**Background**
A consumer brand wants an entry-level robot vacuum cleaner for flats with tile and wood floors. A contract maker will build it. Buyers have pets, low furniture and little patience for upkeep. The robot vacuums and dry-wipes in one pass.

The maker is a household-appliance factory with a toolroom, presses, moulding, machining, printing, board assembly and final assembly. Its suppliers cover castings, sintered and turned parts, springs, sheet work, foams, textiles, plating, motors and cells.

**Goals**
- Suction 1,600 Pa; 11.1 V battery; 25 W; 60 minutes per charge.
- At least 550 ml of dirt, up to 0.2 kg.
- Travel at 0.2 m/s or more, and cross 8 mm door strips.
- Sense contact anywhere on the front half, and tell left from right.
- Stop at stair edges, also in daylight.
- With one screwdriver, the owner can clear hair from everything that turns at the floor and change the battery.

**Constraints**
- 50,000 a year.
- Factory cost at most US$45, without dock and charger.
- At most 345 mm across, soft bristles excluded, and 95 mm high; at most 2.8 kg empty.
- Survives a foot resting on it, 200 N. Any opened cover bears 10 N at its edge.
- Charges from the brand's 19 V, 0.6 A adapter with a 5.5 × 2.1 mm barrel plug, and from its dock, whose two sprung contacts touch the underside 60 mm apart and 35 mm behind the robot's front edge.
- Indoors, 5 to 40 °C, with dust, hair and sunlight.
- IEC 60335-2-2 for the appliance, IEC 62133 for the cells.

**Design reasoning**

**What the floor and the foot ask**

I size for the heaviest case: 2.8 kg plus 0.2 kg of dirt, about 29 N. A front caster takes some 5 N of it, which leaves 12 N on each of two drive wheels. For a wheel of 32.5 mm radius against an 8 mm strip, the edge lies 21.4 mm ahead of the axle, so each wheel needs 12 × 0.0214 = 0.26 N·m. A foot over one side adds up to 200 N on that wheel.

**Mouth without a roller**

A driven brush roller would lift carpet dirt, but it needs another motor and gear train, winds up hair and takes height from the bin. The floors are hard and the cost is capped, so I use a plain mouth, 80 × 14 mm and 5.5 mm above the floor, with a rubber skirt behind it. Two side brushes feed it. Their centres stand 182 mm apart and the bristles reach about 71 mm, so they sweep some 324 mm, wider than the body. The 40 mm between them falls to the mouth. A dry cloth follows on a snap-on plate.

The cost and height limits also settle navigation. A laser turret would have to fit in the 11 mm above an 84 mm body. Infrared pairs, a contact bumper and wheel counts do the job for less.

**Bin in the middle, fan behind it**

A fan above the bin would stack 10 mm of ground clearance, 3 mm of floor, 58 mm of bin, about 35 mm of fan and 8 mm of deck and lid: 114 mm against 95. So the fan stands behind the bin, and a flat duct links them under the bin's raised rear floor.

The bin lies between the wheels, is 145 mm wide and lifts out once the lid is off. Ahead of the filter its inside is 141 × 84.6 × 55.8 mm, or 666 ml. The inlet chimney takes 45 ml, and draft and corners about 11, which leaves 610 ml.

The lid lifts off whole. Two tongues in the deck place it, and two magnets at the front and two at the rear hold it down. When the owner turns the robot over, lid and full bin pull on them with 4.9 N; the front two bear 2.9 of it and hold 3.6.

The battery goes in front, under the main board. With the pack there, the centre of mass should lie about 23 mm ahead of the axle. Moving its 170 g to the rear would shift that back by 13 mm and more than halve the caster's load.

**Making 1,600 Pa**

At 17,000 rpm the fan would take the robot over 25 W, so its driver is set to 16,400. A 55 mm closed impeller then has a tip speed of 47.2 m/s, and 1.2 × 47.2² = 2,670 Pa. The fan must turn 60% of that into pressure, where 56% would do at the higher speed. That is plausible near shut-off for backward-curved vanes but has little margin. I buy a brushless motor with ball bearings here, because the fan runs fast for the whole hour. Air leaves by ten slots in the underside, about 550 mm² in all, behind mouth and cloth, so it does not blow dirt away before pickup. Foam gaskets meet narrow beads on the bin, so the bin's own weight can close them.

**Wheels that press down when they pull**

Each gear case is also the suspension arm. It trails from a pin 52.5 mm ahead of the axle and 21 mm above the floor. The spring pulls 7.4 N at a 49 mm lever, which gives 7 N at the tyre. Driving with 5.5 N adds 5.5 × 21 / 52.5 = 2.2 N. On a leading arm the same force would be lost, leaving under 5 N. The wheel can drop 15 mm, and a switch then stops the motors.

With the robot on the floor, the arm rests against a prop in the wheel hood, directly over the axle. A foot's load therefore goes into the hood, not through the spring.

A brushed 3 W, 6,000 rpm motor drives through 69:1. Running torque is 0.18 N·m and the short peak 0.45, against 0.26 for the strip. At 80 rpm the robot does 0.27 m/s. Running torque asks 0.18 / 69 = 2.6 mN·m of the motor, or 3.7 at 70% efficiency; 3 W at 6,000 rpm is 4.8. Teeth grow from module 0.5 to 0.8 along the train, as the output gear sees 0.45 / 0.0168 = 27 N. The shaft runs in two oil-filled bronze bushes. Under 12 N the outer one carries about 15 N on 6 × 5 mm, or 0.5 MPa.

The side brushes need only 0.035 N·m at 150 rpm, so they get a flat brushed motor and 35:1. All four brushed motors take the same brass pinion.

**Touch, stairs and charging**

The bumper is the front half of the wall. It slides 4 mm on two collars and leads the chassis by 5 mm, so it touches first and still moves fully. Two switches, 33° either side of the front, tell left from right; a head-on touch trips them after 1.3 mm. Ribs stop the bumper before the switches bottom.

Three infrared sensors look down, one in front and one ahead of each wheel. The side ones lie 85 mm ahead of the tyre's contact, which is 0.3 s at full speed. Lamp and eye have separate black tubes, and the eye is read with the lamp off and on, so that daylight can be subtracted.

Nothing looks down at the rear. The controller therefore reverses the robot only straight back over floor that its wheels have just rolled on: by at most 20 mm, and by no more than it came forward since its last turn. After a touch that is enough. The bumper needs 4 mm to come free, and the front is the robot's farthest point from the middle of its axle, so turning away takes no more room. Only out of the dock does it back further, by 0.2 m. The manual keeps the dock half a metre from any stair edge, for a robot that was set on it by hand.

Jack and dock pads feed one charger chip. Three 18650 cells give 11.1 V × 2.6 Ah = 28.9 Wh. A fuse and a rocker switch stand between pack and drives.

**Shapes that follow the mould**

At 50,000 a year, moulds beat printing or machining on piece cost, so shapes follow the mould: walls mostly 2 to 2.5 mm, about 1° of draft, and slides only where a hole lies across the pull. ABS serves shells, chassis and bin. Glass-filled nylon serves gear cases, hoods and fan housing, which must hold axes in place. In the wheel drives the fast first gear and the flatted output gear are nylon; the clusters between them are acetal. Windows and sensor lenses are polycarbonate. Tyres are TPE moulded over their hubs. Wheel shafts are turned, bushes sintered, and foam, felt and cloth die-cut.

**Wires round the bin well**

The bin well fills the middle, so leads from the main board to the wheels and the rear run just ahead of the well, then along 4.2 mm channels on the wheel hoods. The deck above closes the channels. Wheel leads leave near the arm's pivot, where they move least. Plugs differ by series or pin count for each kind of load.

**Build from the floor up, service from below**

Onto the chassis go cliff sensors, mouth, wheel arms, hoods, brush drives, duct, fan and main board. The top shell, already carrying bumper, bin, lid and panel, closes it with eight screws from below. Battery, caster, brushes and cloth follow from underneath. The caster pulls out by hand, each brush has one screw, and the battery door two.

**Check against the brief**

- Size: met, 311.5 mm long, 310 mm wide and 84 mm high, within 345 and 95.
- Mass: met by estimate, 2.45 kg of the 2.8 allowed.
- Suction: to be tested. A motor rated 17,000 rpm at 12 V needs about 12 × 16,400 / 17,000 = 11.6 V for the set speed, but the pack falls to 9 V. It must be wound to hold 16,400 there.
- Voltage: met, 11.1 V.
- Power: to be tested. With the fan at 17,000 rpm, fan, wheels and brushes would draw 1.4 + 0.6 + 0.3 = 2.3 A, or 25.5 W, and the electronics up to 1 W more. At 16,400 rpm the fan takes 15.5 × 0.965³ = 13.9 W, which saves 1.6 and leaves 24.9 W in all. Only 0.1 W is then in hand, on a guess for the electronics, so the draw must be measured too.
- Run time: met on paper, 28.9 / 24.9 = 1.16 h at the lower fan speed. A pack that has lost a seventh of its capacity falls short. Whether the hour must outlast that is to be asked of the brand; if so, cells above 2.6 Ah must go in.
- Dirt: met, 610 ml against 550; the 0.2 kg is in the wheel loads.
- Speed: met, 0.27 m/s at 11.1 V, where 0.2 is asked.
- Door strips: to be tested. Torque suffices, but a bare edge asks for a friction of 0.87, so the tread blocks must bite.
- Contact: met head-on; the flanks are to be tested. Missed for obstacles lower than the bumper's edge at 22 mm, and on the last 14 mm of the front half, where the fixed shell begins. The bumper must reach back to the robot's middle and down to the underside at 10 mm, with gaps where the dock's sprung contacts pass and the chassis rim set back for its stroke.
- Stairs: to be tested going forward; missed in reverse after wheels have slipped. In reverse the tyres stay on floor that has just borne them, as the robot needs 4 mm and may take 20. But wheels that slipped have counted more way than they made, and then nothing warns within those 20 mm: a tyre that far past an edge has dropped by 32.5 − √(32.5² − 20²) = 6.9 mm, and its switch trips only near 13. Infrared sensors must look down behind the wheels too.
- Upkeep: met for brushes and battery. Missed for the caster's roller: the fork pulls out, but a pressed axle keeps the roller in it, with hair shut in behind the cheeks. That axle must slide out by hand. Missed also for the drive wheels, which come out only with the top off. Arm and wheel must come out together through the floor, by screws from below; how the hood then bears a foot has to be worked out. The arm's spring and the motor's leads, which now run over the hood, must come free from below too.
- Foot, 200 N: to be tested. The prop stands 12 mm inboard of the tyre's middle, so arm and pin also take 2.5 N·m of twist when the foot stands over one wheel. Their stress under it has to be worked out first.
- Open lid, 10 N: met, as the lid lifts off and leaves no open cover to lean on. On hinges its edge would stand 0.27 m above the floor, where 10 N gives 2.7 N·m. The robot's 24 N, 0.105 m behind the caster, resist with only 2.5, so it would tip.
- Plug and dock: met, with a 5.5 × 2.1 mm jack for 19 V and pads 60 mm apart, 35 mm behind the front.
- Indoor conditions and both standards: to be tested.
- Volume: not shown. The processes suit 50,000 a year, but mould cavities and assembly time have yet to be worked out for it.
- Cost: not costed; parts and labour must be summed against US$45 before release. The plain mouth, infrared sensing, brushed drive motors and shared pinions serve it.

**Next steps**

The changes in step 1 and the motor in step 3 are not in the model that follows yet.

1. Model the larger bumper, the wheels' way out, the rear sensors and the caster's loose axle: they change moulds, so they hold up release.
2. Try the robot at stair edges, forward and in reverse, also in daylight and with slipping wheels: safety holds up release too.
3. Measure suction and power at the lower fan speed, with a motor that holds it at 9 V: the speed is only a driver setting, but 1,600 Pa within 25 W must be shown before release.

design.py (build123d, millimetres) builds the pieces and their assembly, and ends with product, the parts list, where each made piece names the folder of its shop programs. Its other words: bodies: what moves as one, the first standing still; joins: how the copies of a body hold; joints: a tree, each at 0 in the pose drawn; stops: copies that meet at the end of a range; couples: gears, screws, belts and cables; followers: pushed along until they touch; rolls: how it runs on the floor; springs: their two ends; cables: drawn only; order: each copy with the way it comes from, and how far; show: about six seconds of the product at work; along: threaded on before the wire is fixed; limbs: a latch, tab or flap that bends as part of its piece; yearly: how many are made in a year; spec: the ratings, loads, sizes and flows of such a product; drives: what moves each axis; tools: tool points with their payload. Part 1 of 3:

FILE: design.py
"""Yelmo robot vacuum: z is up, +y is forward, +x is the robot's right."""

import math
from functools import cache

from build123d import *


def pair(x, y):
    """A place on the right and its twin on the left."""
    return [(x, y), (-x, y)]


def polar(radius, angle, about=(0, 0)):
    return (about[0] + radius * math.cos(math.radians(angle)), about[1] + radius * math.sin(math.radians(angle)))


def bearing(a, b):
    """The direction from a to b, in degrees."""
    return math.degrees(math.atan2(b[1] - a[1], b[0] - a[0]))


def lean(height, angle=1):
    """How far a drafted wall moves over its height."""
    return height * math.tan(math.radians(angle))


# Mouldings and their screws
WALL, THIN, RIB, DRAFT = 2.5, 2.0, 1.4, 1
PILOT, CLEAR, BOSS = 2.3, 3.2, 6.2  # for 2.9 thread-forming screws
SMALL_PILOT, SMALL_CLEAR, SMALL_BOSS = 1.7, 2.5, 4.6  # for 2.2 thread-forming screws
LEAD_IN = 0.3  # the chamfer of bores, seats and pins
KNURL = 0.06  # over the diameter; the crests are 0.1 to 0.2 over and bed into their seat
SIDES = {"Right": 1, "Left": -1}

# Outside
HEIGHT, DISC_R, DISC_EDGE_Z = 84, 138.5, 81.5
DOME_R = DISC_R**2 / (2 * (HEIGHT - DISC_EDGE_Z))
SEAM_Y, SEAM_GAP = 52, 0.5
SHELL_R, RIM_Z, SHELL_END_Y = 154.5, 21.5, 10
BUMPER_R, BUMPER_Y, BUMPER_END_Y, BUMPER_Z = 155.5, 1.5, 14.2, RIM_Z + 0.4
KEY_Y, KEY_L, KEY_W, KEY_TOP_Z, KEY_X = 83.5, 60, 19, 83.8, 14
WINDOW_Z, WINDOW_H = 51, 9.5
WINDOWS = {0: 71, 69: 43, -69: 43}  # angle from the front: length
JACK_ANGLE, JACK_Z, JACK_TAB_W, JACK_TAB_Z, JACK_HOLE = -31.5, 33, 14, 38.3, 6.6
SCOOP = [(13.5, -126, 3), (13.5, -137.5, 6), (7.5, -144.5, 5)]  # half of the finger scoop
SCOOP_Z = 70

# Chassis
FLOOR_Z, FLAT_R, CHASSIS_R, BEVEL_Z = 10, 138, 153, 14.3
CHASSIS_Y = -1  # its centre: the bumper leads it by 5, more than its stroke
FRONT_RIM_Z, LIP_R = BUMPER_Z - 1.6, 150.8  # the rim lies lower under the bumper
FLOOR_T = 3.2  # of floor and rim
FLOOR_TOP = FLOOR_Z + FLOOR_T
BULKHEAD_R, BULKHEAD_Z, BULKHEADS = (146, 148.8), 66, [(-5, 11), (-53, 16), (-143.5, 6.5), (185, 11)]  # direction, half angle
FOOT_Z = FLOOR_Z + 1  # where posts and ribs start, inside the floor
SKID_Y, SKID_R, SKID_Z = -116, 27, 3.7
BLOCK_R = 149.5
BLOCKS = [(0, 4.6), (33.5, 12.5), (-33.5, 12.5), (70.5, 5.4), (-70.5, 5.4)]  # under the front edge: angle from the front, half angle
TIED_TOWERS = pair(102, -85) + [(66, -115)]
TOWERS = pair(106, 52) + pair(41, 108) + TIED_TOWERS + [(-64, -88.5)]
TOWER_D, TOWER_Z = 13, 55.4
ROCKER_AT, ROCKER_Z = (78, -93), 15.6
BAY_Y, BAY_L, BAY_W, BAY_Z = 68.5, 70, 57.5, 33  # for three 18650 cells
DOOR_SCREWS, DOOR_EARS = pair(42.5, BAY_Y), (96, 16)
PACK_SOCKET, HAND_HOLE = (16, 69), ((-16, 26), (44, 92))  # finger and thumb reach the pack's plug through the bay's ceiling
PADS, PAD_L, PAD_W, PAD_T, PAD_TAB, PAD_PLATE_L = pair(30, 122), 16, 12, 0.5, 4, 13
CLIFF_PLACES = {0: 142, 60: 134, -60: 134}  # angle from the front: radius; the outer two lie in line with the wheels
CLIFF_Z, CLIFF_SCREWS, CLIFF_CELLS, CLIFF_EYE_D, CLIFF_LENS_D = 20, pair(13, 0), pair(4.2, 0), 5.6, 6.7
JACK_FACE_R, JACK_FLANGE = 152.1, (3.3, 10, 10.6)  # 1.3 behind the tab's face: a 9.5 barrel enters by 8.2

# Top shell, panel, lid and bumper
DECK_Z, DECK_FRONT_R, APRON_Z = 76, 133, 34.5
DECK_UNDER = DECK_Z - WALL
LID_OPEN, LID_TONGUES = 130, pair(90, 46)  # the lid lifts off, clear of the bin and its handle
MAGNETS, MAGNET_D, MAGNET_H, MAGNET_SUNK = pair(30, -126) + pair(66, 46), 5, 2, 0.2  # 3.6 N a pair: the lid's rear lifts with 5 N
TAB_X, TAB_Y, TAB_END_Y, TAB_Z, BUMP = 58, 108, 97, (76.2, 78.3), 4
TAB_SPRING_D, TAB_SPRING_WIRE, TAB_SPRING_L = 5, 0.35, 18
COLLAR_D, TAB_W, TONGUE_L = 9.8, 17, 3  # the tabs' slots run on collars of the shell
PANEL_RIB_Y, CUP_Z = SEAM_Y + 5, 71
PANEL_POSTS = pair(TAB_X, TAB_Y) + pair(68, PANEL_RIB_Y) + pair(96, PANEL_RIB_Y)
BUMPER_STOPS, BUMPER_FEET, FOOT_R = (11, -11, 50, -50), (17, -17), 146.5  # angles from the front
KEY_PIVOT_Z, TRUNNION_D, KEY_ROCK, KEY_PRESSED = 78.4, 3.2, 4, 0.25  # at rest both switches are pressed a little, and centre the cap
STRIP_R, STRIP_Z, STRIP_END_Y = (137, 149.5), 55.6, 45.6
STRIP_SCREWS = [polar(143, 90 + a) for a in (-54, -24, 24, 54)]
CELL_HALF = {"lamp": 1.05, "eye": 1.25, "receiver": 1.45}  # half the angle that each part takes in its baffle
FRONT_CELLS = [("eye", -8.2), ("lamp", -5.2), ("receiver", -1.85), ("receiver", 1.85)]  # the fin between the receivers stands on the centre line
SIDE_CELLS, SIDE_BAFFLES = [("lamp", -3.35), ("receiver", 0), ("eye", 3.35)], (65.5, -65.5)
BAFFLE_R, BAFFLE_H, BAFFLE_WALL, BAFFLE_PEG = (137.2, 150.5), 9.6, 1.2, 1.5
BAFFLES = [(FRONT_CELLS, 0)] + [(SIDE_CELLS, angle) for angle in SIDE_BAFFLES]
SWITCH_BODY, SWITCH_HOLE, BUTTON_X = (12.8, 8.2, 5.8), (3.25, -6.3), 3.6  # long-stroke microswitch, with two 2.1 holes 6.5 apart
SWITCH_BUTTON, SWITCH_STROKE = 4.2, 4  # it switches at 0.8, and the rest is overtravel
SWITCH_PILOT, SWITCH_PEG_D = 1.6, 1.9  # for a 2 mm thread-forming screw
BUMP_SWITCH_ANGLE, BUMP_SWITCH_Z, BUMP_SWITCH_GAP = 33, 23, 0.3  # it switches after 1.3 of the bumper's 4, or 0.6 degree of its yaw
BUMP_SWITCH_R = BUMPER_R - WALL - 0.1 - BUMP_SWITCH_GAP - SWITCH_BUTTON

# Main board
PCB = 1.6
BOARD_X, BOARD_Y, BOARD_Z = 64, (41.5, 101.5), 56
BOARD_SCREWS = pair(31, 47) + pair(31, 84)
KEY_SWITCH_Z = BOARD_Z + PCB + 5 - KEY_PRESSED  # top of a 6 x 6 x 5 tactile switch
REAR_ROW, FRONT_ROW, SIDE_ROW = 45.5, 97.5, 60  # JST sockets stand along the edges
SOCKETS = {"power switch": (12.5, REAR_ROW + 0.5), "jack": (3, REAR_ROW), "fan": (-11, REAR_ROW), "strip": (0, FRONT_ROW), "front cliff": (17, FRONT_ROW), "pads": (27, FRONT_ROW)}
SOCKETS |= {f"{Side.lower()} {name}": (s * x, y) for Side, s in SIDES.items()
            for name, x, y in [("wheel", 48, REAR_ROW), ("drop", 22, REAR_ROW), ("brush", SIDE_ROW, 76), ("cliff", SIDE_ROW, 85.5), ("bump", SIDE_ROW, 95)]}
BUZZER_AT = (-43, 92.5)  # under the board, over slots in the floor
STRIP_SOCKET = (143, 8.5)  # radius, and angle from the front

# Wheel drives. On an arm, u runs forward from the axle, v up, and w outward from the motor's face.
WHEEL_X, AXLE_Y, WHEEL_R, WHEEL_W, TREADS = 115, -18, 32.5, 16, 24  # the axle lies about 23 behind the centre of mass
HUB_R = 27
CASE_X, CASE_DEPTH = 97, 14.4
PIVOT, PIVOT_PIN, DROP = (52.5, -11.5), (4, 60), 16  # a trailing arm: driving forward presses the tyre down
PIVOT_Y, PIVOT_Z = AXLE_Y + PIVOT[0], WHEEL_R + PIVOT[1]
SLEEVE_W, PIVOT_SEAT_W = (-CASE_DEPTH, 11), 5
STAGES = [(0.5, 12, 30), (0.6, 13, 33), (0.6, 13, 44), (0.8, 13, 42)]  # module, pinion, wheel: 69 to 1
SHIFT, BACKLASH = 0.3, 0.06  # pinions are shifted out and wheels in; each tooth is thinned
GEAR_W, CLUSTER_L, GEAR_PIN, THRUST = 4, 9, (2, 14), 1.5
GEARS_W = -THIN - THRUST - 0.2  # the clusters' outer ends
SHAFT_D, SHAFT_FLAT, SHAFT_W, SHOULDER_W = 5.96, 2.3, (-13.7, 24), (-6.7, 16.3)
SHAFT_CHAMFER, SHAFT_TAPPED, SHAFT_DRILLED = 0.4, 7.5, 9.5  # M3 in the nose
CLIP_W, CLIP_GROOVE = -5.4, (5, 0.75)  # for a DIN 6799 clip
PINION_L, PINION_BORE = 5, 2  # reamed for a knurled 2 mm motor shaft
BUSH_D, BUSH_BORE, BUSH_L, BOSS_D, BOSS_W = 9, 6.02, 5, 13.6, (-4.5, 16)
CASE_SCREWS = [(27, 19.3), (53.6, -2.6), (-21.7, 0)]
MOTOR_SCREW_R, MOTOR_D, MOTOR_L, CAP_L = 8.5, 24.4, 30.8, 5  # both can motors have two holes 17 apart
LUG_U, LUG_T, SPRING_Z = (49.7, 52.5), 2.4, 70.2  # 3.7 over its corners, in a spring's eye of 4.4
ARM_SPRING_D, ARM_SPRING_WIRE, ARM_SPRING_L = 5.6, 0.6, 84  # its length is taken between the near faces of lug and post
HOOD_FRONT, HOOD_REAR = AXLE_Y + 60.8, AXLE_Y - 39.5
HOOD = [(75.2, HOOD_REAR, 4), (129, HOOD_REAR, 5), (129, AXLE_Y + 13, 6), (136.3, AXLE_Y + 22, 6), (136.3, HOOD_FRONT, 4), (75.2, HOOD_FRONT, 4)]
HOOD_Z, ARCH_Z, HOOD_WALL, HOOD_EAR, PROP_W = 65.5, 68.8, 2.3, 3, (4.5, 6.9)
HOOD_SCREWS = [(88, HOOD_FRONT + 5), (92, HOOD_REAR - 5), (121, HOOD_REAR - 5)]
WHEEL_OPENING = [(78.2, -35.5), (125.5, -35.5), (125.5, 34.5), (99.5, 34.5), (99.5, 47), (78.2, 47)]  # x and u
DROP_SWITCH_AT, DROP_PRESS, MOTOR_LEAD_X, MOTOR_LEAD_Z = (85.2, PIVOT_Y - 21.2), 2.5, 116.5, 28
CHANNEL_X, CHANNEL_Y, CHANNEL_W, FENCE, FENCE_Z = 102.4, HOOD_FRONT - 4.3, 4.2, 1.3, 73  # the leads' way over each hood, shut by the deck


def centres(stage):
    module, pinion, wheel = stage
    return module * (pinion + wheel) / 2


def wheel_axes():
    """Motor, three clusters and axle on an arm."""
    third = polar(centres(STAGES[3]), 0)
    second = polar(centres(STAGES[2]), -15, third)
    first = polar(centres(STAGES[1]), 56, second)
    return [polar(centres(STAGES[0]), 103, first), first, second, third, (0, 0)]


AXES = wheel_axes()
MOTOR_AT, MOTOR_TURN = AXES[0], bearing(AXES[1], AXES[0]) + 90
MOTOR_SCREWS = [polar(s * MOTOR_SCREW_R, MOTOR_TURN, MOTOR_AT) for s in (1, -1)]
CASE = [(0, 0, 20.2), (*PIVOT, 4.8), (*MOTOR_AT, 13.6)]  # the rounds that the gear case wraps

# Side brushes. In a drive, x runs from the brush to the motor.
BRUSH_AT, BRUSH_HEADING, BRUSH_POSE, TUFTS = (91, 90), 230, 100, 3
TUFT_R, TUFT_ROOT_R, TUFT_FAN_R, TUFT_D, TUFT_T, BRUSH_ARM_R = 72, 10.5, 35, 2.6, 1, 22
TUFT_Z, TUFT_SLOPE = 8.5, 9  # free, the tips would lie 3.3 under the floor
BRUSH_STAGES = [(0.5, 12, 38), (0.5, 12, 38), (0.5, 12, 42)]  # 35 to 1
BRUSH_AXES = [(sum(map(centres, BRUSH_STAGES[k:])), 0) for k in range(4)]
BRUSH_CASE = [(0, 0, 13.8), (*BRUSH_AXES[0], 13.8)]
BRUSH_CASE_Z, BRUSH_COVER_Z, BRUSH_GEAR_Z, BRUSH_STEP = 14, 29.2, 16.7, 3.7
BRUSH_GEAR_W, BRUSH_CLUSTER_L = 3, 7
BRUSH_PINS_Z = (16.2, 13.9)
BRUSH_SCREWS = [(10, 18), (10, -18), (58, 0)]
BRUSH_SHAFT_D, BRUSH_BOSS_D, BRUSH_BOSS_Z, BRUSH_SQUARE = 7, 11, 10.6, 4.6
BRUSH_HUB_Z, BRUSH_SOCKET_Z = (2.6, 9.4), 6.2

# Caster
CASTER_Y, TRAIL, ROLLER_R, ROLLER_W, FORK_Z, FORK_TOP = 116, 5.5, 10, 13, 22, 24.2
CASTER_WELL_D, CASTER_WELL_Z, SOCKET_Z, STEM_D = 33.6, 27, 36, 4
STEM_HEAD, STEM_GROOVE_D, STEM_GROOVE, STEM_END_Z = (6.4, 1.3), 2.6, (SOCKET_Z - 0.35, SOCKET_Z + 0.55), SOCKET_Z + 2.5  # for a grip ring: the caster pulls out by hand
KEEL_Z, KEEL_RAMP = 4, 33  # the fork's ramps lift the nose onto a step

# Air way: mouth, bin, filter, duct and fan
MOUTH_Y, MOUTH_L, MOUTH_W, MOUTH_Z = 19, 80, 14, 5.5
MOUTH_SCREWS, MOUTH_SCREW_Z = pair(49.5, 12) + pair(49.5, 26), 12.6
MOUTH_SPIGOT = 1  # its bosses reach this far into the floor and locate it
SOLE_Y, SOLE_W, SOLE_RAMP = 17, 25, 25  # the flat round the mouth, and the slope of its ramps
SKIRT_Y, SKIRT_T, SKIRT_L = 9.3, 1.5, 88
BIN_L, BIN_Y, BIN_Z, BIN_WALL = 145, (-76.5, 34), (14.6, 72.4), 2
STEP_Y, STEP_Z, CHIMNEY_Z = -52.6, 26.5, 43
FLAP_T, FLAP_OPEN = 0.05, 45  # about 70 Pa open it
OUTLET_Y, OUTLET_W = -68, 8
INLET, OUTLET = (MOUTH_Y, MOUTH_W, 5), (OUTLET_Y, OUTLET_W, 3.5)  # middle, width, and the land of its gasket
FILTER_Y, FILTER_L, FILTER_T, FILTER_FLANGE = -52.6, 138.6, 10, 1.6
FILTER_BODY, FILTER_KEY_X, FILTER_SILL = (135, 39.5), 64, 3.5
FILTER_SEAL_T, FILTER_SQUEEZE = 3, 1
FILTER_Z = (STEP_Z + BIN_WALL, BIN_Z[1])
COVER_Z, CROWN_X, CROWN_Y, CROWN_Z = 73.7, 64, (-46, 25), 79.4
CATCH_Z, CATCH_OUT, LATCH_T, THUMB = 59, 0.9, 1.8, (5.6, 50)
LATCHES = [(BIN_Y[0], -1, 12), (BIN_Y[1], 1, 20)]  # wall, way out, width: turned round, the wide one lands on the narrow one's cheeks
BAIL_Y, BAIL_Z, BAIL_D, BAIL_X, BAIL_HOLE_X, BAIL_REACH = -19, 77.3, 2, 67.5, 58.8, 48
FAN_GASKET_T, GASKET_T, INLET_GASKET_Z = 3, 2, FLOOR_TOP - 0.8  # all foam is soft polyurethane, 5 kPa at 30%
BEAD_W, BEAD_BITE = 1, 0.6  # only a bead presses each gasket, with under 2 N in all
DUCT = [(0, SKID_Y, 31), (38, -67, 9), (-38, -67, 9)]
DUCT_Z, DUCT_SCREWS = 22.4, pair(50.5, -66) + pair(21, -143)
EYE_D, IMPELLER_R, VANES, IMPELLER_Z, VANE_H = 23, 27.5, 9, 29.3, 8.5
SHROUD_T, IMPELLER_SEAT_Z = 1.2, 4.2  # the motor's shaft bottoms in the hub
SCROLL_Z = (26.5, 42.5)
VOLUTE = [29, 30, 31, 32, 33, 34, 35, 38, 43]  # inner radius at each eighth of a turn
SCROLL_SCREWS = [polar(37.5, 40), polar(42.5, 140), polar(34, 235)]
NOZZLE = (-45.6, -130.6)  # the corner of the exhaust chamber that the scroll's outlet fills
EXHAUST_R, EXHAUST_X, EXHAUST_END, EXHAUST_WALL = (125.5, 148.9), -31, -135, 2.4
EXHAUST_SCREWS = [(-31.5, -144.3), polar(137, -136)]
VENT_R, VENT_SLOT, VENT_FROM, VENT_PITCH, VENTS = 137, (19, 3), -113.5, -2.25, 10  # 550 mm2, behind mouth and mop
FAN_POSTS = [(48, 16), (-52, 12), (38, -18)]
FAN_MOTOR_Z, FAN_MOTOR_SCREWS = 58.5, [polar(19, a) for a in (90, 210, 330)]
MOP_Y, MOP_L, MOP_W, MOP_Z = -49, 148, 70, 5
TAPE_T, CLOTH_T = 0.9, 4  # the plate presses the cloth's pile by 0.8
MOP_HOOKS, MOP_SLOT, MOP_CATCH_Z, MOP_BARB = pair(61, -60), 3, 20, 2.4  # the barbs overlap their catches by 0.8
MOP_PEGS, MOP_PEG_D = pair(52, -26), 3.6

CUT, COMMON = Mode.SUBTRACT, Mode.INTERSECT
UP = (Align.CENTER, Align.CENTER, Align.MIN)


# Outlines and features that the pieces share


def outline(*corners):
    """A closed outline through corners (x, y), or (x, y, radius) where it is rounded."""
    with BuildSketch() as plan:
        Polygon(*[c[:2] for c in corners], align=None)
        for x, y, radius in (c for c in corners if len(c) == 3):
            fillet(plan.vertices().sort_by_distance((x, y, 0))[0], radius)
    return plan.sketch


def rect(length, width, *places, r=0):
    with BuildSketch() as plan:
        with Locations(*(places or [(0, 0)])):
            RectangleRounded(length, width, r) if r else Rectangle(length, width)
    return plan.sketch


def between(xs, ys, r=0):
    """A rectangle given by its sides."""
    return rect(abs(xs[1] - xs[0]), abs(ys[1] - ys[0]), (sum(xs) / 2, sum(ys) / 2), r=r)


def rounds(d, *places):
    with BuildSketch() as plan:
        with Locations(*(places or [(0, 0)])):
            Circle(d / 2)
    return plan.sketch


def oblong(length, width, at=(0, 0), turn=0):
    with BuildSketch() as plan:
        with Locations(at):
            SlotOverall(length, width, rotation=turn)
    return plan.sketch


def wrap(circles, grow=0):
    """The outline of a band stretched round circles (x, y, radius), listed anticlockwise."""
    circles = [((x, y), r + grow) for x, y, r in circles]
    spans = list(zip(circles, circles[1:] + circles[:1]))
    normals = [bearing(a, b) - math.degrees(math.acos((ra - rb) / math.dist(a, b))) for (a, ra), (b, rb) in spans]
    with BuildSketch() as plan:
        with BuildLine():
            for k, ((a, ra), (b, rb)) in enumerate(spans):
                CenterArc(a, ra, normals[k - 1], (normals[k] - normals[k - 1]) % 360)
                Line(polar(ra, normals[k], a), polar(rb, normals[k], b))
        make_face()
    return plan.sketch


def sector(inner, outer, middle, half, r=0):
    """A piece of a ring about the direction middle."""
    with BuildSketch() as plan:
        with BuildLine():
            for radius in (inner, outer):
                CenterArc((0, 0), radius, middle - half, 2 * half)
            for angle in (middle - half, middle + half):
                Line(polar(inner, angle), polar(outer, angle))
        make_face()
        if r:
            fillet(plan.vertices(), r)
    return plan.sketch


def grown(sketch, by):
    with BuildSketch() as plan:
        add(sketch)
        offset(amount=by)
    return plan.sketch


def link(a, b, width):
    """A round-ended bar from a to b."""
    return oblong(math.dist(a, b) + width, width, ((a[0] + b[0]) / 2, (a[1] + b[1]) / 2), bearing(a, b))


def rise(sketch, z0, z1, draft=DRAFT, mode=Mode.ADD):
    """Extrudes an outline from height z0 up or down to z1; it narrows on the way by the draft."""
    way = (0, 0, math.copysign(1, z1 - z0))
    bodies = extrude(Pos(0, 0, z0) * sketch, abs(z1 - z0), dir=way, mode=Mode.PRIVATE).solids()
    if draft:
        bodies = [body.draft(body.faces() - body.faces().filter_by(Plane.XY), Plane((0, 0, z0), z_dir=way), draft) for body in bodies]
    add(bodies, mode=mode)


def bore(d, places, z0, z1):
    """Straight holes between two heights."""
    rise(rounds(d, *places), z0, z1, 0, CUT)


def lead_in(d, places, z, way, size=LEAD_IN):
    """Chamfers the mouths of holes at height z; way is 1 where they open upward, and -1 downward."""
    rise(rounds(d + 2 * size, *places), z, z - way * size, 45, CUT)


def flatted_bore(z0, z1):
    """The bore that takes the wheel shaft by its flat, with a lead-in at either end."""
    d, flat = SHAFT_D + 0.08, SHAFT_FLAT + 0.04
    rise(flatted(d, flat), z0, z1, 0, CUT)
    for z, way in ((z0, 1), (z1, -1)):
        rise(flatted(d + 2 * LEAD_IN, flat + LEAD_IN), z, z + way * LEAD_IN, 45, CUT)


def pilot(d, places, z0, z1):
    """Holes for thread-forming screws: straight as far as the screw reaches, and drafted beyond."""
    grip = z0 + math.copysign(min(abs(z1 - z0), 3.5 * d), z1 - z0)
    bore(d, places, z0, grip)
    if abs(z1 - grip) > 0.1:
        rise(rounds(d, *places), grip, z1, 0.6, CUT)


def spin(*corners, mode=Mode.ADD):
    """Revolves a section (radius, height) about z."""
    add(revolve(Plane.XZ * outline(*corners), Axis.Z, mode=Mode.PRIVATE), mode=mode)


def across(sketch, x0, x1, mode=Mode.ADD):
    """Extrudes an outline (y, z) along x."""
    add(extrude(Plane.YZ.offset(x0) * sketch, x1 - x0, dir=(1, 0, 0), mode=Mode.PRIVATE), mode=mode)


def along(sketch, y0, y1, mode=Mode.ADD):
    """Extrudes an outline (x, z) along y."""
    add(extrude(Plane.XZ.offset(-y0) * sketch, y1 - y0, dir=(0, 1, 0), mode=Mode.PRIVATE), mode=mode)


def teeth(module, count, shift):
    """A spur gear's outline, 20 degree involute, with a tooth on +x."""
    pitch, pressure = module * count / 2, math.radians(20)
    base, tip, root = pitch * math.cos(pressure), pitch + module * (1 + shift), pitch - module * (1.25 - shift)
    involute = lambda a: math.tan(a) - a
    thick = module * (math.pi / 2 + 2 * shift * math.tan(pressure)) - BACKLASH
    half = lambda r: math.degrees(thick / (2 * pitch) + involute(pressure) - involute(math.acos(min(base / r, 1))))
    start = max(base, root)
    with BuildSketch() as plan:
        with BuildLine() as line:
            edges = []
            for turn in (360 * k / count for k in range(count)):
                at = lambda r, side, turn=turn: polar(r, turn + side * half(r))
                for side in (-1, 1):
                    edges.append(Edge.make_three_point_arc(at(start, side), at((start + tip) / 2, side), at(tip, side)))
                    if root < start:
                        edges.append(Edge.make_line(at(root, side), at(start, side)))
                edges += [Edge.make_line(at(tip, -1), at(tip, 1)), Edge.make_line(at(root, 1), at(root, -1, turn + 360 / count))]
            add(edges)
        make_face(line.edges())
    return plan.sketch


def flatted(d, flat):
    """A round with a flat towards +y."""
    with BuildSketch() as plan:
        Circle(d / 2)
        with Locations((0, flat + d / 2)):
            Rectangle(d, d, mode=CUT)
    return plan.sketch


def dome_z(radius):
    """The height of the top at a radius."""
    return HEIGHT - radius**2 / (2 * DOME_R)


# Where the units stand
CLIFFS = [Rot(0, 0, angle) * Pos(0, radius) for angle, radius in CLIFF_PLACES.items()]
BUMP_SWITCHES = [Pos(0, BUMPER_Y) * Rot(0, 0, -s * BUMP_SWITCH_ANGLE) * Pos(0, BUMP_SWITCH_R) for s in (1, -1)]
BRUSH_DRIVES = [Pos(*BRUSH_AT) * Rot(0, 0, BRUSH_HEADING), Pos(-BRUSH_AT[0], BRUSH_AT[1]) * Rot(0, 0, 180 - BRUSH_HEADING)]
FAN = Pos(0, SKID_Y)
JACK = Rot(0, 0, JACK_ANGLE)
SWITCH_SCREW, SWITCH_PEG = pair(*SWITCH_HOLE)
DROP_SCREW, DROP_PEG = ((DROP_SWITCH_AT[0] - x, DROP_SWITCH_AT[1] + y) for x, y in pair(*SWITCH_HOLE))


# Chassis


@cache
def dish(share):
    """The chassis' outer form; with a share of the wall, what lies that far inside it."""
    wall = FLOOR_T * share
    with BuildPart() as form:
        with Locations((0, CHASSIS_Y)):
            spin((0, FLOOR_Z + wall), (FLAT_R - 0.3 * share, FLOOR_Z + wall), (CHASSIS_R - 0.3 - wall, BEVEL_Z + 0.7 * wall, 2 - share), (CHASSIS_R - wall, RIM_Z + share), (0, RIM_Z + share))
        for angle, half in BLOCKS:
            rise(sector(126 - wall, BLOCK_R + 0.6 - wall, 90 + angle, half + 0.25 - 0.9 * share, 2.5), BEVEL_Z + 0.5 + wall, FLOOR_Z + wall, 7)
        with Locations((0, SKID_Y)):
            spin((0, SKID_Z + wall), (SKID_R - wall, SKID_Z + wall, 3.8 - wall), (SKID_R + 1.5 - wall, 13 + wall), (0, 13 + wall))
    return form.part


def hood_plan(side, grow=0):
    plan = outline(*[(side * x, y, r) for x, y, r in HOOD])
    return grown(plan, grow) if grow else plan


@cache
def chassis_wells(share):
    """The hollows that open downward, with a share of their walls: towers, battery bay, caster well and switch recess."""
    wall, start = WALL * share, FOOT_Z if share else FLOOR_Z - 1
    with BuildPart() as wells:
        rise(rounds(TOWER_D - 4 * (1 - share), *TOWERS), start, TOWER_Z - WALL + 4 * share)
        rise(rect(BAY_L + 2 * wall, BAY_W + 2 * wall, (0, BAY_Y), r=1.5 + wall), start, BAY_Z + wall)
        rise(rect(*[size + 2 * wall for size in DOOR_EARS], (0, BAY_Y), r=4 + wall), start, FLOOR_Z + THIN + wall)
        rise(rounds(CASTER_WELL_D + 2 * wall, (0, CASTER_Y)), start, CASTER_WELL_Z + wall)
        rise(rect(24 + 2 * wall, 18 + 2 * wall, ROCKER_AT, r=1.5 + wall), start, ROCKER_Z + 1.6 * share)
    return wells.part


def rim_relief():
    """What the rim loses under the bumper."""
    with BuildPart() as relief:
        across(outline((SHELL_END_Y, RIM_Z + 1), (SHELL_END_Y + 2, FRONT_RIM_Z), (300, FRONT_RIM_Z), (300, RIM_Z + 1)), -300, 300)
    return relief.part


def exhaust_plan(grow=0):
    """The chamber between the scroll's outlet and the vents; grown, it stays open where the scroll stands."""
    x, y = NOZZLE
    with BuildSketch() as plan:
        add(sector(EXHAUST_R[0] - grow, EXHAUST_R[1] + grow, -90, -90 - EXHAUST_END + math.degrees(grow / VENT_R)))
        add(between((x - EXHAUST_WALL + grow, 200), (y, 0)), mode=CUT)
        add(between((EXHAUST_X + grow, 200), (-200, 0)), mode=CUT)
    return plan.sketch


def switch_peg(at, z):
    rise(rounds(SWITCH_PEG_D, at), z - 0.1, z + 2.6)
    rise(rounds(SWITCH_PEG_D - 0.1, at), z + 2.6, z + 3, 35)


def chassis_fittings():
    """Posts, curbs and ribs that stand on the floor"""
    with BuildPart() as fittings:
        rise(wrap(DUCT, 0.2), FOOT_Z, DUCT_Z)
        rise(wrap(DUCT, -THIN + 0.2), DUCT_Z, FOOT_Z, mode=CUT)
        rise(rounds(SMALL_BOSS + 0.6, *DUCT_SCREWS), FOOT_Z, DUCT_Z)
        pilot(SMALL_PILOT, DUCT_SCREWS, DUCT_Z, FLOOR_TOP + 1)
        for side in SIDES.values():  # curbs for the wheel hoods, with the cradles of the pivot pins
            screws = [(side * x, y) for x, y in HOOD_SCREWS]
            rise(hood_plan(side, 0.2), FOOT_Z, PIVOT_Z)
            rise(hood_plan(side, -HOOD_WALL), PIVOT_Z, FOOT_Z, mode=CUT)
            rise(rounds(BOSS + 0.4, *screws), FOOT_Z, PIVOT_Z)
            pilot(PILOT, screws, PIVOT_Z, FLOOR_TOP + 0.4)
            rise(rect(THIN, 11, (side * (CASE_X + SLEEVE_W[1] + 1.1), PIVOT_Y + 1.5)), FOOT_Z, PIVOT_Z)
            across(rounds(PIVOT_PIN[0] + 0.2, (PIVOT_Y, PIVOT_Z)), side * 70, side * 140, CUT)
        with Locations(FAN):
            rise(rounds(7.4, *FAN_POSTS), FOOT_Z, SCROLL_Z[0] - 2)
            rise(rounds(SMALL_BOSS, *FAN_POSTS), SCROLL_Z[0] - 2, SCROLL_Z[0] + 3.8, 0.6)
            pilot(SMALL_PILOT, FAN_POSTS, SCROLL_Z[0] + 3.8, FLOOR_TOP + 2)
        rise(exhaust_plan(EXHAUST_WALL) - exhaust_plan(), FOOT_Z, SCROLL_Z[1], 0.6)  # the exhaust chamber, with a sill under the scroll's outlet
        rise(between((NOZZLE[0] - 1, EXHAUST_X + 1.8), (NOZZLE[1] - 0.8, NOZZLE[1] + 1.4)), FOOT_Z, SCROLL_Z[0] - 0.6, 0.6)
        rise(rounds(SMALL_BOSS + 1, *EXHAUST_SCREWS), FOOT_Z, SCROLL_Z[1])
        pilot(SMALL_PILOT, EXHAUST_SCREWS, SCROLL_Z[1], SCROLL_Z[1] - 16)
        with Locations(*BRUSH_DRIVES):
            rise(rounds(SMALL_BOSS + 0.7, *BRUSH_SCREWS), FOOT_Z, BRUSH_COVER_Z)
            pilot(SMALL_PILOT, BRUSH_SCREWS, BRUSH_COVER_Z, FLOOR_TOP + 1)
            rise(rect(RIB, 22, (8.5, 0), (34, 0)), FOOT_Z, BRUSH_CASE_Z)
        with Locations(*CLIFFS):
            rise(rounds(SMALL_BOSS + 0.3, *CLIFF_SCREWS), FOOT_Z, CLIFF_Z)
            pilot(SMALL_PILOT, CLIFF_SCREWS, CLIFF_Z, CLIFF_Z - 6)
            rise(link(*CLIFF_CELLS, CLIFF_LENS_D + 3.3), FOOT_Z, CLIFF_Z)  # two black tubes: the wall between lamp and eye runs from the board to the underside
            rise(rounds(CLIFF_LENS_D + 0.25, *CLIFF_CELLS), CLIFF_Z, FLOOR_TOP, 0.6, CUT)
        with Locations(*BUMP_SWITCHES):
            rise(rounds(SMALL_BOSS + 0.4, SWITCH_SCREW), FOOT_Z, BUMP_SWITCH_Z)
            rise(rounds(3.8, SWITCH_PEG), FOOT_Z, BUMP_SWITCH_Z)
            rise(link(SWITCH_PEG, SWITCH_SCREW, 1.7), FOOT_Z, BUMP_SWITCH_Z - 1)
            switch_peg(SWITCH_PEG, BUMP_SWITCH_Z)
            pilot(SWITCH_PILOT, [SWITCH_SCREW], BUMP_SWITCH_Z, FLOOR_TOP + 1)
        with Locations(*[Pos(0, BUMPER_Y - BUMP) * Rot(0, 0, angle) for angle in BUMPER_STOPS]):  # they take a knock before the switches bottom
            face = BUMPER_R - WALL + 0.05
            rise(between((-1, 1), (face - 13, face)), FOOT_Z, RIM_Z + 6, 0.6)
        for x, y in MOP_HOOKS:  # catches for the mop plate
            rise(rect(1.8, 12, (x + math.copysign(MOP_SLOT / 2 + 0.9, x), y)), FOOT_Z, MOP_CATCH_Z, 0.6)
        with Locations(JACK):  # the slot that takes the jack's flange
            back, half = JACK_FACE_R - JACK_FLANGE[0] - 0.1, JACK_FLANGE[1] / 2 + 0.1
            for s in (1, -1):
                rise(outline((152, s * half), (152, s * (half + 1.8)), (back - 1.8, s * (half + 1.8)), (back - 1.8, s * (half - 1)), (back, s * (half - 1)), (back, s * half)), FOOT_Z, JACK_Z + 3, 0.6)
            rise(between((back + 0.6, 152), (-0.9, 0.9)), FOOT_Z, JACK_Z - JACK_FLANGE[2] / 2, 0.6)
        rise(rect(RIB, 14, *pair(61, 20), *pair(61, -40)), FOOT_Z, BIN_Z[0])  # rests for the bin
        rise(rect(38, 2.6, *pair(55, 39.4)), FOOT_Z, BOARD_Z - 4, 0.6)  # a cross member on either side of the battery bay
        for middle, half in BULKHEADS:  # they back the shell's wall against knocks
            rise(sector(*BULKHEAD_R, middle, half), FOOT_Z, BULKHEAD_Z, 0.6)
        for tower in TIED_TOWERS:
            way = bearing((0, 0), tower)
            rise(link(tower, polar(BULKHEAD_R[0] + 0.4, way), THIN), FOOT_Z, BULKHEAD_Z - 20, 0.6)
        add(dish(0.5).fuse(Solid.make_cylinder(CHASSIS_R - 0.6, 42, Plane((0, CHASSIS_Y, FRONT_RIM_Z - 0.8)))), mode=COMMON)
    return fittings.part


def jack_hole():
    with BuildPart() as hole:
        with Locations(JACK):
            across(rounds(JACK_HOLE, (0, JACK_Z)), JACK_FACE_R - 0.3, 200)
    return hole.part


def make_chassis():
    with BuildPart() as chassis:
        add(dish(0))
        add(dish(1), mode=CUT)
        bore(2 * BRUSH_CASE[0][2] + 1, pair(*BRUSH_AT), BRUSH_CASE_Z - 0.3, RIM_Z)  # room for the brush drives
        add(rim_relief(), mode=CUT)
        with Locations((0, BUMPER_Y)):  # pads for the bumper's feet
            for angle in BUMPER_FEET:
                rise(sector(FOOT_R + 1.2, FOOT_R + 4, 90 + angle, 1.6), FRONT_RIM_Z, BUMPER_Z - 0.2, 20)
        rise(sector(LIP_R, SHELL_R - WALL - 0.15, -110, 72), RIM_Z, RIM_Z + 2.5, 0)  # a lip that centres the shell
        with Locations((0, CHASSIS_Y)):
            way = bearing((0, CHASSIS_Y), polar(CHASSIS_R, JACK_ANGLE))
            rise(sector(CHASSIS_R - FLOOR_T, CHASSIS_R, way, math.degrees(JACK_TAB_W / 2 / CHASSIS_R)), RIM_Z, JACK_TAB_Z, 0.7)
        with Locations(JACK):  # the jack's flange lies in the tab
            rise(rect(8, JACK_FLANGE[1] + 1.2, (JACK_FACE_R - 4, 0)), JACK_Z - JACK_FLANGE[2] / 2, JACK_TAB_Z + 1, -0.6, CUT)
        add(chassis_fittings())
        add(chassis_wells(1))
        rise(rounds(BOSS + 0.6, *BOARD_SCREWS), BAY_Z + 1, BOARD_Z)
        rise(rounds(BOSS + 0.3, *DOOR_SCREWS), FLOOR_TOP, FLOOR_TOP + 9)
        rise(rounds(STEM_D + 4.6, (0, CASTER_Y)), CASTER_WELL_Z + 1, SOCKET_Z)
        add(chassis_wells(0), mode=CUT)
        pilot(PILOT, BOARD_SCREWS, BOARD_Z, BAY_Z + WALL)
        pilot(PILOT, DOOR_SCREWS, FLOOR_Z + THIN, FLOOR_TOP + 7.4)
        bore(STEM_D + 0.2, [(0, CASTER_Y)], CASTER_WELL_Z - 1, SOCKET_Z)
        for z, way in ((CASTER_WELL_Z, -1), (SOCKET_Z, 1)):  # they close the grip ring, going in and coming out
            lead_in(STEM_D + 0.2, [(0, CASTER_Y)], z, way, 0.5)
        bore(CLEAR, TOWERS, TOWER_Z - 4, TOWER_Z + 1)
        rise(rounds(BOSS + 0.5, *TOWERS), TOWER_Z + 2, TOWER_Z, 5, CUT)
        add(jack_hole(), mode=CUT)
        with BuildSketch(mode=Mode.PRIVATE) as openings:
            for side in SIDES.values():
                add(outline(*[(side * x, AXLE_Y + u, 2) for x, u in WHEEL_OPENING]))
            add(rect(MOUTH_L, MOUTH_W, (0, MOUTH_Y), r=2))
            add(rounds(SMALL_CLEAR, *MOUTH_SCREWS))
            add(rounds(BRUSH_BOSS_D + 0.3, *pair(*BRUSH_AT)))
            add(rect(MOP_SLOT, 8.4, *MOP_HOOKS))
            add(rounds(MOP_PEG_D + 0.1, *MOP_PEGS))
            with Locations(*PADS), GridLocations(0, PAD_L - PAD_T - 0.5, 1, 2):
                Rectangle(PAD_TAB + 0.3, 1.1)
            with Locations(Pos(*BUZZER_AT) * Pos(-5, -1.5)), GridLocations(4.5, 0, 4, 1):
                SlotOverall(16, 2.5, rotation=90)
            with Locations(*CLIFFS):
                add(rounds(CLIFF_EYE_D + 0.1, *CLIFF_CELLS))
        rise(openings.sketch, FLOOR_TOP + 0.1, FLOOR_Z - 1, -0.6, CUT)
        with PolarLocations(VENT_R, VENTS, VENT_FROM, VENT_PITCH * VENTS):
            rise(oblong(*VENT_SLOT), FLOOR_Z - 1, BEVEL_Z + 3, 0, CUT)
        rise(grown(gasket_plan(*INLET), 0.2), INLET_GASKET_Z, FLOOR_TOP + 1, -3, CUT)  # seat of the inlet gasket
        bore(5, MOUTH_SCREWS, MOUTH_SCREW_Z, FLOOR_TOP + 1)
        bore(SMALL_BOSS + 0.1, MOUTH_SCREWS, FLOOR_Z, FLOOR_Z + MOUTH_SPIGOT)
        with Locations(*BRUSH_DRIVES):
            bore(6.5, [BRUSH_AXES[2]], FLOOR_TOP - 0.8, FLOOR_TOP + 1)  # room for a gear pin's boss
        rise(rect(19.2, 12.9, ROCKER_AT), ROCKER_Z - 1, ROCKER_Z + 3, 0, CUT)  # cut-out of a 21 x 15 rocker switch
        rise(between(*HAND_HOLE, 4), BAY_Z - 1, BAY_Z + 3, 0, CUT)
    return chassis.part


def make_battery_door():
    with BuildPart() as door:
        rise(rect(BAY_L - 0.6, BAY_W - 0.6, r=1.2), 0, THIN, 2)
        rise(rect(DOOR_EARS[0] - 0.6, DOOR_EARS[1] - 0.6, r=3.7), 0, THIN, 2)
        rise(rect(RIB, BAY_W - 8, (0, 0), *pair(22, 0)), THIN, THIN + 0.8)
        bore(CLEAR, [(x, 0) for x, _ in DOOR_SCREWS], 0, THIN)
    return door.part


def make_charge_pad(folded=True):
    """A plated strip whose two tabs pass through the floor and are folded over inside."""
    reach, top, fold = PAD_L / 2, FLOOR_T + 2 * PAD_T, 3
    with BuildPart() as pad:
        for s in (1, -1):
            if folded:
                across(outline((s * 6, 0), (s * reach, 0, 2 * PAD_T), (s * reach, top, 2 * PAD_T), (s * (reach - fold), top), (s * (reach - fold), top - PAD_T),
                               (s * (reach - PAD_T), top - PAD_T, PAD_T), (s * (reach - PAD_T), PAD_T, PAD_T), (s * 6, PAD_T)), -PAD_TAB / 2, PAD_TAB / 2)
            else:
                tip = top + fold - 4 * PAD_T + math.pi / 2 * 1.5 * PAD_T
                across(outline((s * 6, 0), (s * reach, 0, 2 * PAD_T), (s * reach, tip), (s * (reach - PAD_T), tip), (s * (reach - PAD_T), PAD_T, PAD_T), (s * 6, PAD_T)), -PAD_TAB / 2, PAD_TAB / 2)
        rise(rect(PAD_W, PAD_PLATE_L, r=1), 0, PAD_T, 0)
    return pad.part


def make_cliff_lens():
    """A thimble that shuts one tube; lamp and eye each have their own."""
    foot, body = CLIFF_EYE_D / 2, CLIFF_LENS_D / 2
    with BuildPart() as lens:
        spin((0, FLOOR_Z + 0.2), (foot - 0.1, FLOOR_Z + 0.2), (foot, FLOOR_TOP), (body, FLOOR_TOP), (body - 0.1, CLIFF_Z), (body - 1.1, CLIFF_Z),
             (body - 1.2, FLOOR_TOP + 1.1), (foot - 1.1, FLOOR_TOP + 1.1), (foot - 1.2, FLOOR_Z + 1.4), (0, FLOOR_Z + 1.4))
    return lens.part


def make_cliff_board():
    with BuildPart() as board:
        rise(rect(33, 10, r=1.5), 0, PCB, 0)
        bore(SMALL_CLEAR, CLIFF_SCREWS, 0, PCB)
    return board.part


def make_main_board():
    with BuildPart() as board:
        rise(between((-BOARD_X, BOARD_X), BOARD_Y, 3), 0, PCB, 0)
        bore(CLEAR, BOARD_SCREWS, 0, PCB)
    return board.part


# Top shell, panel, lid and key cap

SHELL_OUT = [(SHELL_R, RIM_Z), (153.6, 74.5, 12), (148.6, 81, 3.4), (143.5, 77.2, 7), (137.5, 78.2, 1), (136.8, DECK_Z)]
SHELL_IN = [(SHELL_R - WALL, RIM_Z), (151.1, 73.6, 9.5), (148.2, 77.7, 1), (144, 74.7, 8), (139.6, 75.3, 0.8), (138.6, DECK_UNDER)]
BUMPER_OUT = [(BUMPER_R, BUMPER_Z), (154.5, 76.5, 10), (150.4, 82.6, 2.6), (145.5, 78.1, 7), (134.5, TAB_Z[1])]
BUMPER_IN = [(BUMPER_R - WALL, BUMPER_Z), (152, 75.7, 8), (150, 79, 0.8), (146.3, 75.9, 8), (134.5, TAB_Z[0])]


def bin_plan(grow=0):
    return between((-BIN_L / 2 - grow, BIN_L / 2 + grow), (BIN_Y[0] - grow, BIN_Y[1] + grow), 12 + grow)


def midway(outer, inner):
    return [((a[0] + b[0]) / 2, (a[1] + b[1]) / 2) for a, b in zip(outer, inner)]


@cache
def shell_middle():
    """All that lies under the middle of the shell's wall, up to just above the underside of its deck."""
    section = midway(SHELL_OUT, SHELL_IN)[:-1]
    with BuildPart() as form:
        spin((0, 0), (section[0][0], 0), *section, (137.9, DECK_UNDER + 0.6), (0, DECK_UNDER + 0.6))
    return form.part


def bumper_room():
    """What the bumper takes of the shell's front."""
    with BuildPart() as room:
        across(outline((SHELL_END_Y, 0), (SHELL_END_Y - lean(100, 0.5), 100), (300, 100), (300, 0)), -300, 300)
        spin((0, 0), (DECK_FRONT_R + lean(APRON_Z, 0.6), 0), (DECK_FRONT_R - lean(100 - APRON_Z, 0.6), 100), (0, 100), mode=CUT)
    return room.part


@cache
def shell_pockets(share):
    """The hollows that open upward, with a share of their walls: bin well, finger scoop, cups and troughs."""
    wall, top = THIN * share, DECK_Z - 1 if share else DECK_Z + 0.1
    with BuildPart() as pockets:
        rise(bin_plan(0.7 + wall), top, FLOOR_TOP + 0.5 - (share < 1))
        for (y, way, width), reach, foot in zip(LATCHES, (THUMB[0] + 2.4, 4.2), (THUMB[1] - 1.5, CATCH_Z - 4)):  # room for the bin's latches
            rise(between((-width / 2 - 7 - wall, width / 2 + 7 + wall), (y - 6 * way, y + way * (reach + wall)), 1.5 + wall), top, foot - wall)
        with BuildPart():
            rise(grown(outline(*SCOOP, *[(-x, y, r) for x, y, r in SCOOP[::-1]]), wall + 0.01), 79, SCOOP_Z - wall, 8)
            if share == 1:
                add(shell_middle(), mode=COMMON)
        rise(rounds(BOSS + 0.6 + 2 * wall, *PANEL_POSTS), top, CUP_Z - wall, 2)
        rise(rounds(MAGNET_D + 0.1 + 2 * wall, *MAGNETS), top, DECK_Z - MAGNET_H - MAGNET_SUNK - 0.8 * wall, 0)
    return pockets.part


def duct_notch():
    with BuildPart() as notch:
        rise(between((-49, 49), (BIN_Y[0] - 8, BIN_Y[0] + 4)), 0, DUCT_Z + THIN + 0.6, 3)
    return notch.part


def jack_notch():
    with BuildPart() as notch:
        with Locations(JACK):
            rise(between((CHASSIS_R - FLOOR_T - 0.5, 200), (-JACK_TAB_W / 2 - 0.25, JACK_TAB_W / 2 + 0.25)), RIM_Z - 1, JACK_TAB_Z + 0.2, 0.7)
    return notch.part

def make_top_shell():
    spring_y = TAB_END_Y - TAB_SPRING_L
    with BuildPart() as shell:
        spin(*SHELL_OUT, (0, DECK_Z), (0, DECK_UNDER), *SHELL_IN[::-1])
        with BuildPart():  # an apron behind the bumper, with a notch for the cable of its sensors
            rise(sector(DECK_FRONT_R - WALL - 0.5, DECK_FRONT_R + 2, 90, 69.5), DECK_UNDER + 0.1, APRON_Z, 1.2)
            rise(rect(16, 20, polar(DECK_FRONT_R, 90 + STRIP_SOCKET[1])), APRON_Z - 1, APRON_Z + 11, 3, CUT)
        add(bumper_room(), mode=CUT)
        rise(rect(1.8, 50, *pair(46, -103)), DECK_UNDER + 0.1, DECK_UNDER - 7)  # ribs under the deck
        rise(rect(150, 1.8, (0, 74)), DECK_UNDER + 0.1, DECK_UNDER - 1.5)
        with BuildPart():  # the rib that holds the jack down
            with Locations(JACK):
                rise(between((JACK_FACE_R - 3.6, SHELL_R), (-1.05, 1.05)), 80, JACK_TAB_Z + 0.2, 0.6)
            add(shell_middle(), mode=COMMON)
        add(jack_notch(), mode=CUT)
        add(shell_pockets(1))
        rise(rounds(BOSS + 0.7, *TOWERS), DECK_UNDER + 0.1, TOWER_Z)
        for side in SIDES.values():
            rise(between((side * TAB_X - 4.2, side * TAB_X + 4.2), (spring_y - THIN, spring_y)), DECK_Z - 0.1, DECK_Z + 3.6)  # seat of a bumper spring
            with Locations((side * TAB_X, TAB_Y)):  # the collar that holds the bumper against its spring, round a post of the panel
                inner, outer, top = BOSS / 2 + 0.3, COLLAR_D / 2, TAB_Z[1] + 0.5
                spin((inner, DECK_Z - 0.1), (outer, DECK_Z - 0.1), (outer - 0.03, top - 0.4), (outer - 0.35, top), (inner + 0.2, top))
            along(rounds(TAB_SPRING_D + 0.4, (side * TAB_X, sum(TAB_Z) / 2)), spring_y, TAB_END_Y + 1, CUT)
        rise(rect(8.3, 1.5, *LID_TONGUES), DECK_Z + 0.1, DECK_UNDER - 0.1, 0, CUT)  # slots for the lid's tongues
        trunnions = [(0, KEY_Y + s * (KEY_W / 2 + 2.2)) for s in (1, -1)]
        rise(rect(7, 2.4, *trunnions), DECK_Z - 0.1, KEY_PIVOT_Z)
        along(rounds(TRUNNION_D + 0.2, (0, KEY_PIVOT_Z)), KEY_Y - KEY_W, KEY_Y + KEY_W, CUT)
        stop = KEY_L / 2 - 1
        rise(rect(2, 3, *pair(stop, KEY_Y)), DECK_Z - 0.1, KEY_PIVOT_Z - lean(stop + 1, KEY_ROCK))  # the key cap's stops
        add(shell_pockets(0), mode=CUT)
        add(duct_notch(), mode=CUT)
        pilot(PILOT, TOWERS, TOWER_Z, DECK_UNDER)
        bore(CLEAR, PANEL_POSTS, CUP_Z - 3, CUP_Z + 1)
        bore(5, pair(KEY_X, KEY_Y), DECK_UNDER - 1, DECK_Z + 1)
    return shell.part


@cache
def dome(depth):
    """All that lies deeper than depth under the domed top."""
    reach = DISC_R + 100
    with BuildPart() as form:
        with BuildSketch(Plane.XZ):
            with BuildLine():
                crown = ThreePointArc(*[(r, dome_z(r) - depth) for r in (-reach, 0, reach)])
                Polyline(crown @ 1, (reach, 0), (-reach, 0), crown @ 0)
            make_face()
            split(bisect_by=Plane.YZ)
        revolve(axis=Axis.Z)
    return form.part


def top_disc():
    """Lid and panel as one domed disc with a rounded edge."""
    with BuildPart() as disc:
        with BuildSketch(Plane.XZ) as section:
            with BuildLine():
                for depth in (0, WALL):
                    ThreePointArc(*[(r, dome_z(r) - depth) for r in (-DISC_R, 0, DISC_R)])
                for r in (-DISC_R, DISC_R):
                    Line((r, DISC_EDGE_Z), (r, DISC_EDGE_Z - WALL))
            make_face()
            split(bisect_by=Plane.YZ)
            fillet(section.vertices().sort_by_distance((DISC_R, DISC_EDGE_Z, 0))[0], 0.6)
        revolve(axis=Axis.Z)
    return disc.part


def seam(way):
    """All that lies beyond the seam, with the bevel that lets the lid tilt as it lifts: way 1 is cut from the lid, -1 from the panel."""
    y, z = SEAM_Y - way * SEAM_GAP / 2, dome_z(SEAM_Y)
    edge = [(y - 1.5, z - 3.6), (y, z - 0.8), (y, z + 2)] if way > 0 else [(y, z - 3.6), (y, z - 0.3), (y + 2.3, z + 2)]
    section = Plane.YZ * outline(*edge, (y + way * 200, z + 2), (y + way * 200, z - 20), (edge[0][0], z - 20))
    axis = Axis((0, 0, HEIGHT - DOME_R), (0, 1, 0))
    with BuildPart() as beyond:
        revolve(section.rotate(axis, -3), axis, 6)
    return beyond.part


def make_lid():
    with BuildPart() as lid:
        rise(sector(130.4, 132, -90, 106), HEIGHT - 2, DECK_Z + 1.4)  # stiffening ribs
        rise(rect(RIB + 0.2, 50, *pair(45, -12)), HEIGHT, CROWN_Z + 0.8)
        rise(rect(RIB + 0.3, 115, *pair(80, -38)), HEIGHT, DECK_Z + 0.6)
        rise(rect(RIB + 0.3, 90, *pair(105, -22)), HEIGHT, DECK_Z + 0.6)
        rise(rect(150, RIB + 0.3, (0, -86)), HEIGHT, DECK_Z + 0.6)
        rise(rect(14, RIB + 0.3, *LID_TONGUES), HEIGHT, DECK_Z)  # shoulders that stand on the deck, with tongues that place the lid
        rise(rect(8, 1.3, *LID_TONGUES), DECK_Z + 1, DECK_Z - 2)
        rise(rounds(MAGNET_D + 3.2, *MAGNETS), HEIGHT - 2, DECK_Z)
        rise(between((-17, 17), (-140, -120)), DECK_Z, HEIGHT, 0, CUT)  # room for a finger
        add(dome(WALL / 2), mode=COMMON)
        add(top_disc())
        add(seam(1), mode=CUT)
        bore(MAGNET_D + 0.1, MAGNETS, DECK_Z, DECK_Z + MAGNET_H + MAGNET_SUNK)
    return lid.part


def make_front_panel():
    with BuildPart() as panel:
        rise(rounds(BOSS + 0.4, *PANEL_POSTS), HEIGHT - 2, CUP_Z)
        for side in SIDES.values():
            rise(rect(1.7, 18, *[(side * TAB_X + s * (TAB_W / 2 - 1.6), TAB_Y) for s in (1, -1)]), HEIGHT - 1, TAB_Z[1] + 0.2)  # they hold a tab of the bumper down
            rise(sector(DISC_R - 3.1, DISC_R - 1.5, 90 - side * 64, 3), HEIGHT - 2, TAB_Z[1] + 0.2)  # a pad over its flange keeps it from pitching
        rise(rect(7, 2.2, *[(0, KEY_Y + s * (KEY_W / 2 + 2.2)) for s in (1, -1)]), HEIGHT - 1, KEY_PIVOT_Z)
        along(rounds(TRUNNION_D + 0.2, (0, KEY_PIVOT_Z)), KEY_Y - KEY_W, KEY_Y + KEY_W, CUT)
        rise(rect(192, 1.6, (0, PANEL_RIB_Y)), HEIGHT - 1, DECK_Z)  # ribs that stand on the deck
        rise(sector(126, 127.6, 90, 19), HEIGHT - 2, DECK_Z)
        add(dome(WALL / 2), mode=COMMON)
        add(top_disc())
        add(seam(-1), mode=CUT)
        rise(oblong(KEY_L + 1.2, KEY_W + 1.2, (0, KEY_Y)), HEIGHT, 80, 0, CUT)
        pilot(PILOT, PANEL_POSTS, CUP_Z, DECK_Z + 3.6)
    return panel.part


def make_key_cap():
    """One cap for both keys: it rocks on its trunnions, and a post presses either switch."""
    top = KEY_TOP_Z - KEY_PIVOT_Z
    with BuildPart() as cap:
        rise(oblong(KEY_L, KEY_W), 0, top)
        fillet(cap.edges().group_by(Axis.Z)[-1], 0.9)
        along(rounds(TRUNNION_D), -KEY_W / 2 - 3.6, KEY_W / 2 + 3.6)
        rise(oblong(KEY_L - 3.2, KEY_W - 3.2), -2, top - 1.8, mode=CUT)
        rise(rounds(3.4, *pair(KEY_X, 0)), top - 1.7, KEY_SWITCH_Z - KEY_PIVOT_Z)
    return cap.part


# Bumper, about its own centre


def window_opening(angle, grow=0):
    """The front window is drawn forward and the side windows sideways."""
    length, radius = WINDOWS[angle], BUMPER_R - WALL / 2
    with BuildPart() as opening:
        if angle:
            half, side = math.degrees(math.asin(length / 2 / radius)), -math.copysign(1, angle)
            rear, front = (polar(radius, 90 - abs(angle) + way * half)[1] for way in (-1, 1))
            across(oblong(front - rear + grow, WINDOW_H + grow, ((front + rear) / 2, WINDOW_Z)), side * 120, side * 250)
        else:
            along(oblong(length + grow, WINDOW_H + grow, (0, WINDOW_Z)), 140, 250)
    return opening.part


def behind_bumper():
    end = BUMPER_END_Y - BUMPER_Y - 0.2
    with BuildPart() as behind:
        across(outline((end, 0), (end + lean(100, 0.6), 100), (-200, 100), (-200, 0)), -200, 200)
    return behind.part


def bumper_middle():
    """All that lies inside the middle of the bumper's wall."""
    section = midway(BUMPER_OUT, BUMPER_IN)
    with BuildPart() as form:
        spin((0, BUMPER_Z - 1), (section[0][0], BUMPER_Z - 1), *section[1:], (0, sum(TAB_Z) / 2))
    return form.part


def make_bumper():
    post_y = TAB_Y - BUMPER_Y
    with BuildPart() as bumper:
        spin(*BUMPER_OUT, *BUMPER_IN[::-1])
        add(behind_bumper(), mode=CUT)
        for angle in WINDOWS:
            before = bumper.edges()
            add(window_opening(angle), mode=CUT)
            mouth = [e for e in bumper.edges() if e not in before and abs(e.center().Z - WINDOW_Z) < WINDOW_H and all(math.hypot(p.X, p.Y) > BUMPER_R - 1.2 for p in (e @ 0, e @ 1))]
            chamfer(mouth, 0.9)
        with BuildSketch(mode=Mode.PRIVATE) as tabs:  # slotted tabs, each with a tongue for its spring
            for side in SIDES.values():
                x, tail = side * TAB_X, TAB_END_Y - BUMPER_Y
                add(between((x - TAB_W / 2, x + TAB_W / 2), (tail, 135), 2))
                add(between((x - 1.6, x + 1.6), (tail - TONGUE_L, tail + 1), 1))
                add(link((x, post_y + 0.15), (x, post_y + BUMP + 0.3), COLLAR_D + 0.3), mode=CUT)
            Circle(BUMPER_OUT[-1][0] + 1, mode=COMMON)
        rise(tabs.sketch, *TAB_Z, 0)
        with BuildPart():  # two ribs, whose feet slide on the chassis and guide the lower edge
            with Locations(*[Rot(0, 0, angle) for angle in BUMPER_FEET]):
                rise(between((-1.15, 1.15), (FOOT_R, BUMPER_R + 2)), 81, BUMPER_Z, 0.6)
            add(bumper_middle(), mode=COMMON)
        rise(rounds(SMALL_BOSS + 0.6, *STRIP_SCREWS), TAB_Z[0] + 0.6, STRIP_Z)
        pilot(SMALL_PILOT, STRIP_SCREWS, STRIP_Z, TAB_Z[0] - 3)
    return bumper.part


def bumper_band(inner, outer):
    """A band that follows the bumper's wall, between two depths from its inner face."""
    (r0, z0), (r1, z1) = BUMPER_IN[0][:2], BUMPER_IN[1][:2]
    with BuildPart() as band:
        spin((r0 + inner, z0), (r0 + outer, z0), (r1 + outer, z1), (r1 + inner, z1))
    return band.part


def make_window(length):
    with BuildPart() as window:
        for grow, inner, outer, mode in ((4.6, -1.6, 0, Mode.ADD), (-0.2, -1, 1.5, Mode.ADD), (-3.4, -3, -0.2, CUT)):  # flange, pane, hollow
            with BuildPart(mode=mode):
                along(oblong(length + grow, WINDOW_H + grow, (0, WINDOW_Z)), BUMPER_R - 15, BUMPER_R + 3)
                add(bumper_band(inner, outer), mode=COMMON)
    return window.part


def make_front_window():
    return make_window(WINDOWS[0])


def make_side_window():
    return make_window(WINDOWS[69] - 1.6)


def baffle_pegs(cells, turn=0):
    """A peg stands on the first and on the last fin."""
    fins = [(a + CELL_HALF[first] + b - CELL_HALF[second]) / 2 for (first, a), (second, b) in zip(cells, cells[1:])]
    return [polar(STRIP_R[1] - 2.5, 90 + turn + fin) for fin in (fins[0], fins[-1])]


def make_sensor_strip():
    with BuildPart() as strip:
        with BuildSketch():
            add(sector(*STRIP_R, 90, 80))
            add(between((-200, 200), (0, STRIP_END_Y)), mode=CUT)
            for angle in BUMPER_FEET:
                add(link(polar(FOOT_R + 0.8, 90 + angle), polar(BUMPER_R, 90 + angle), 3.4), mode=CUT)
        extrude(amount=PCB)
        bore(SMALL_CLEAR, STRIP_SCREWS, 0, PCB)
        for cells, turn in BAFFLES:  # the strip is fitted face down, so left and right change places
            bore(BAFFLE_PEG + 0.1, [(-x, y) for x, y in baffle_pegs(cells, turn)], 0, PCB)
    return strip.part
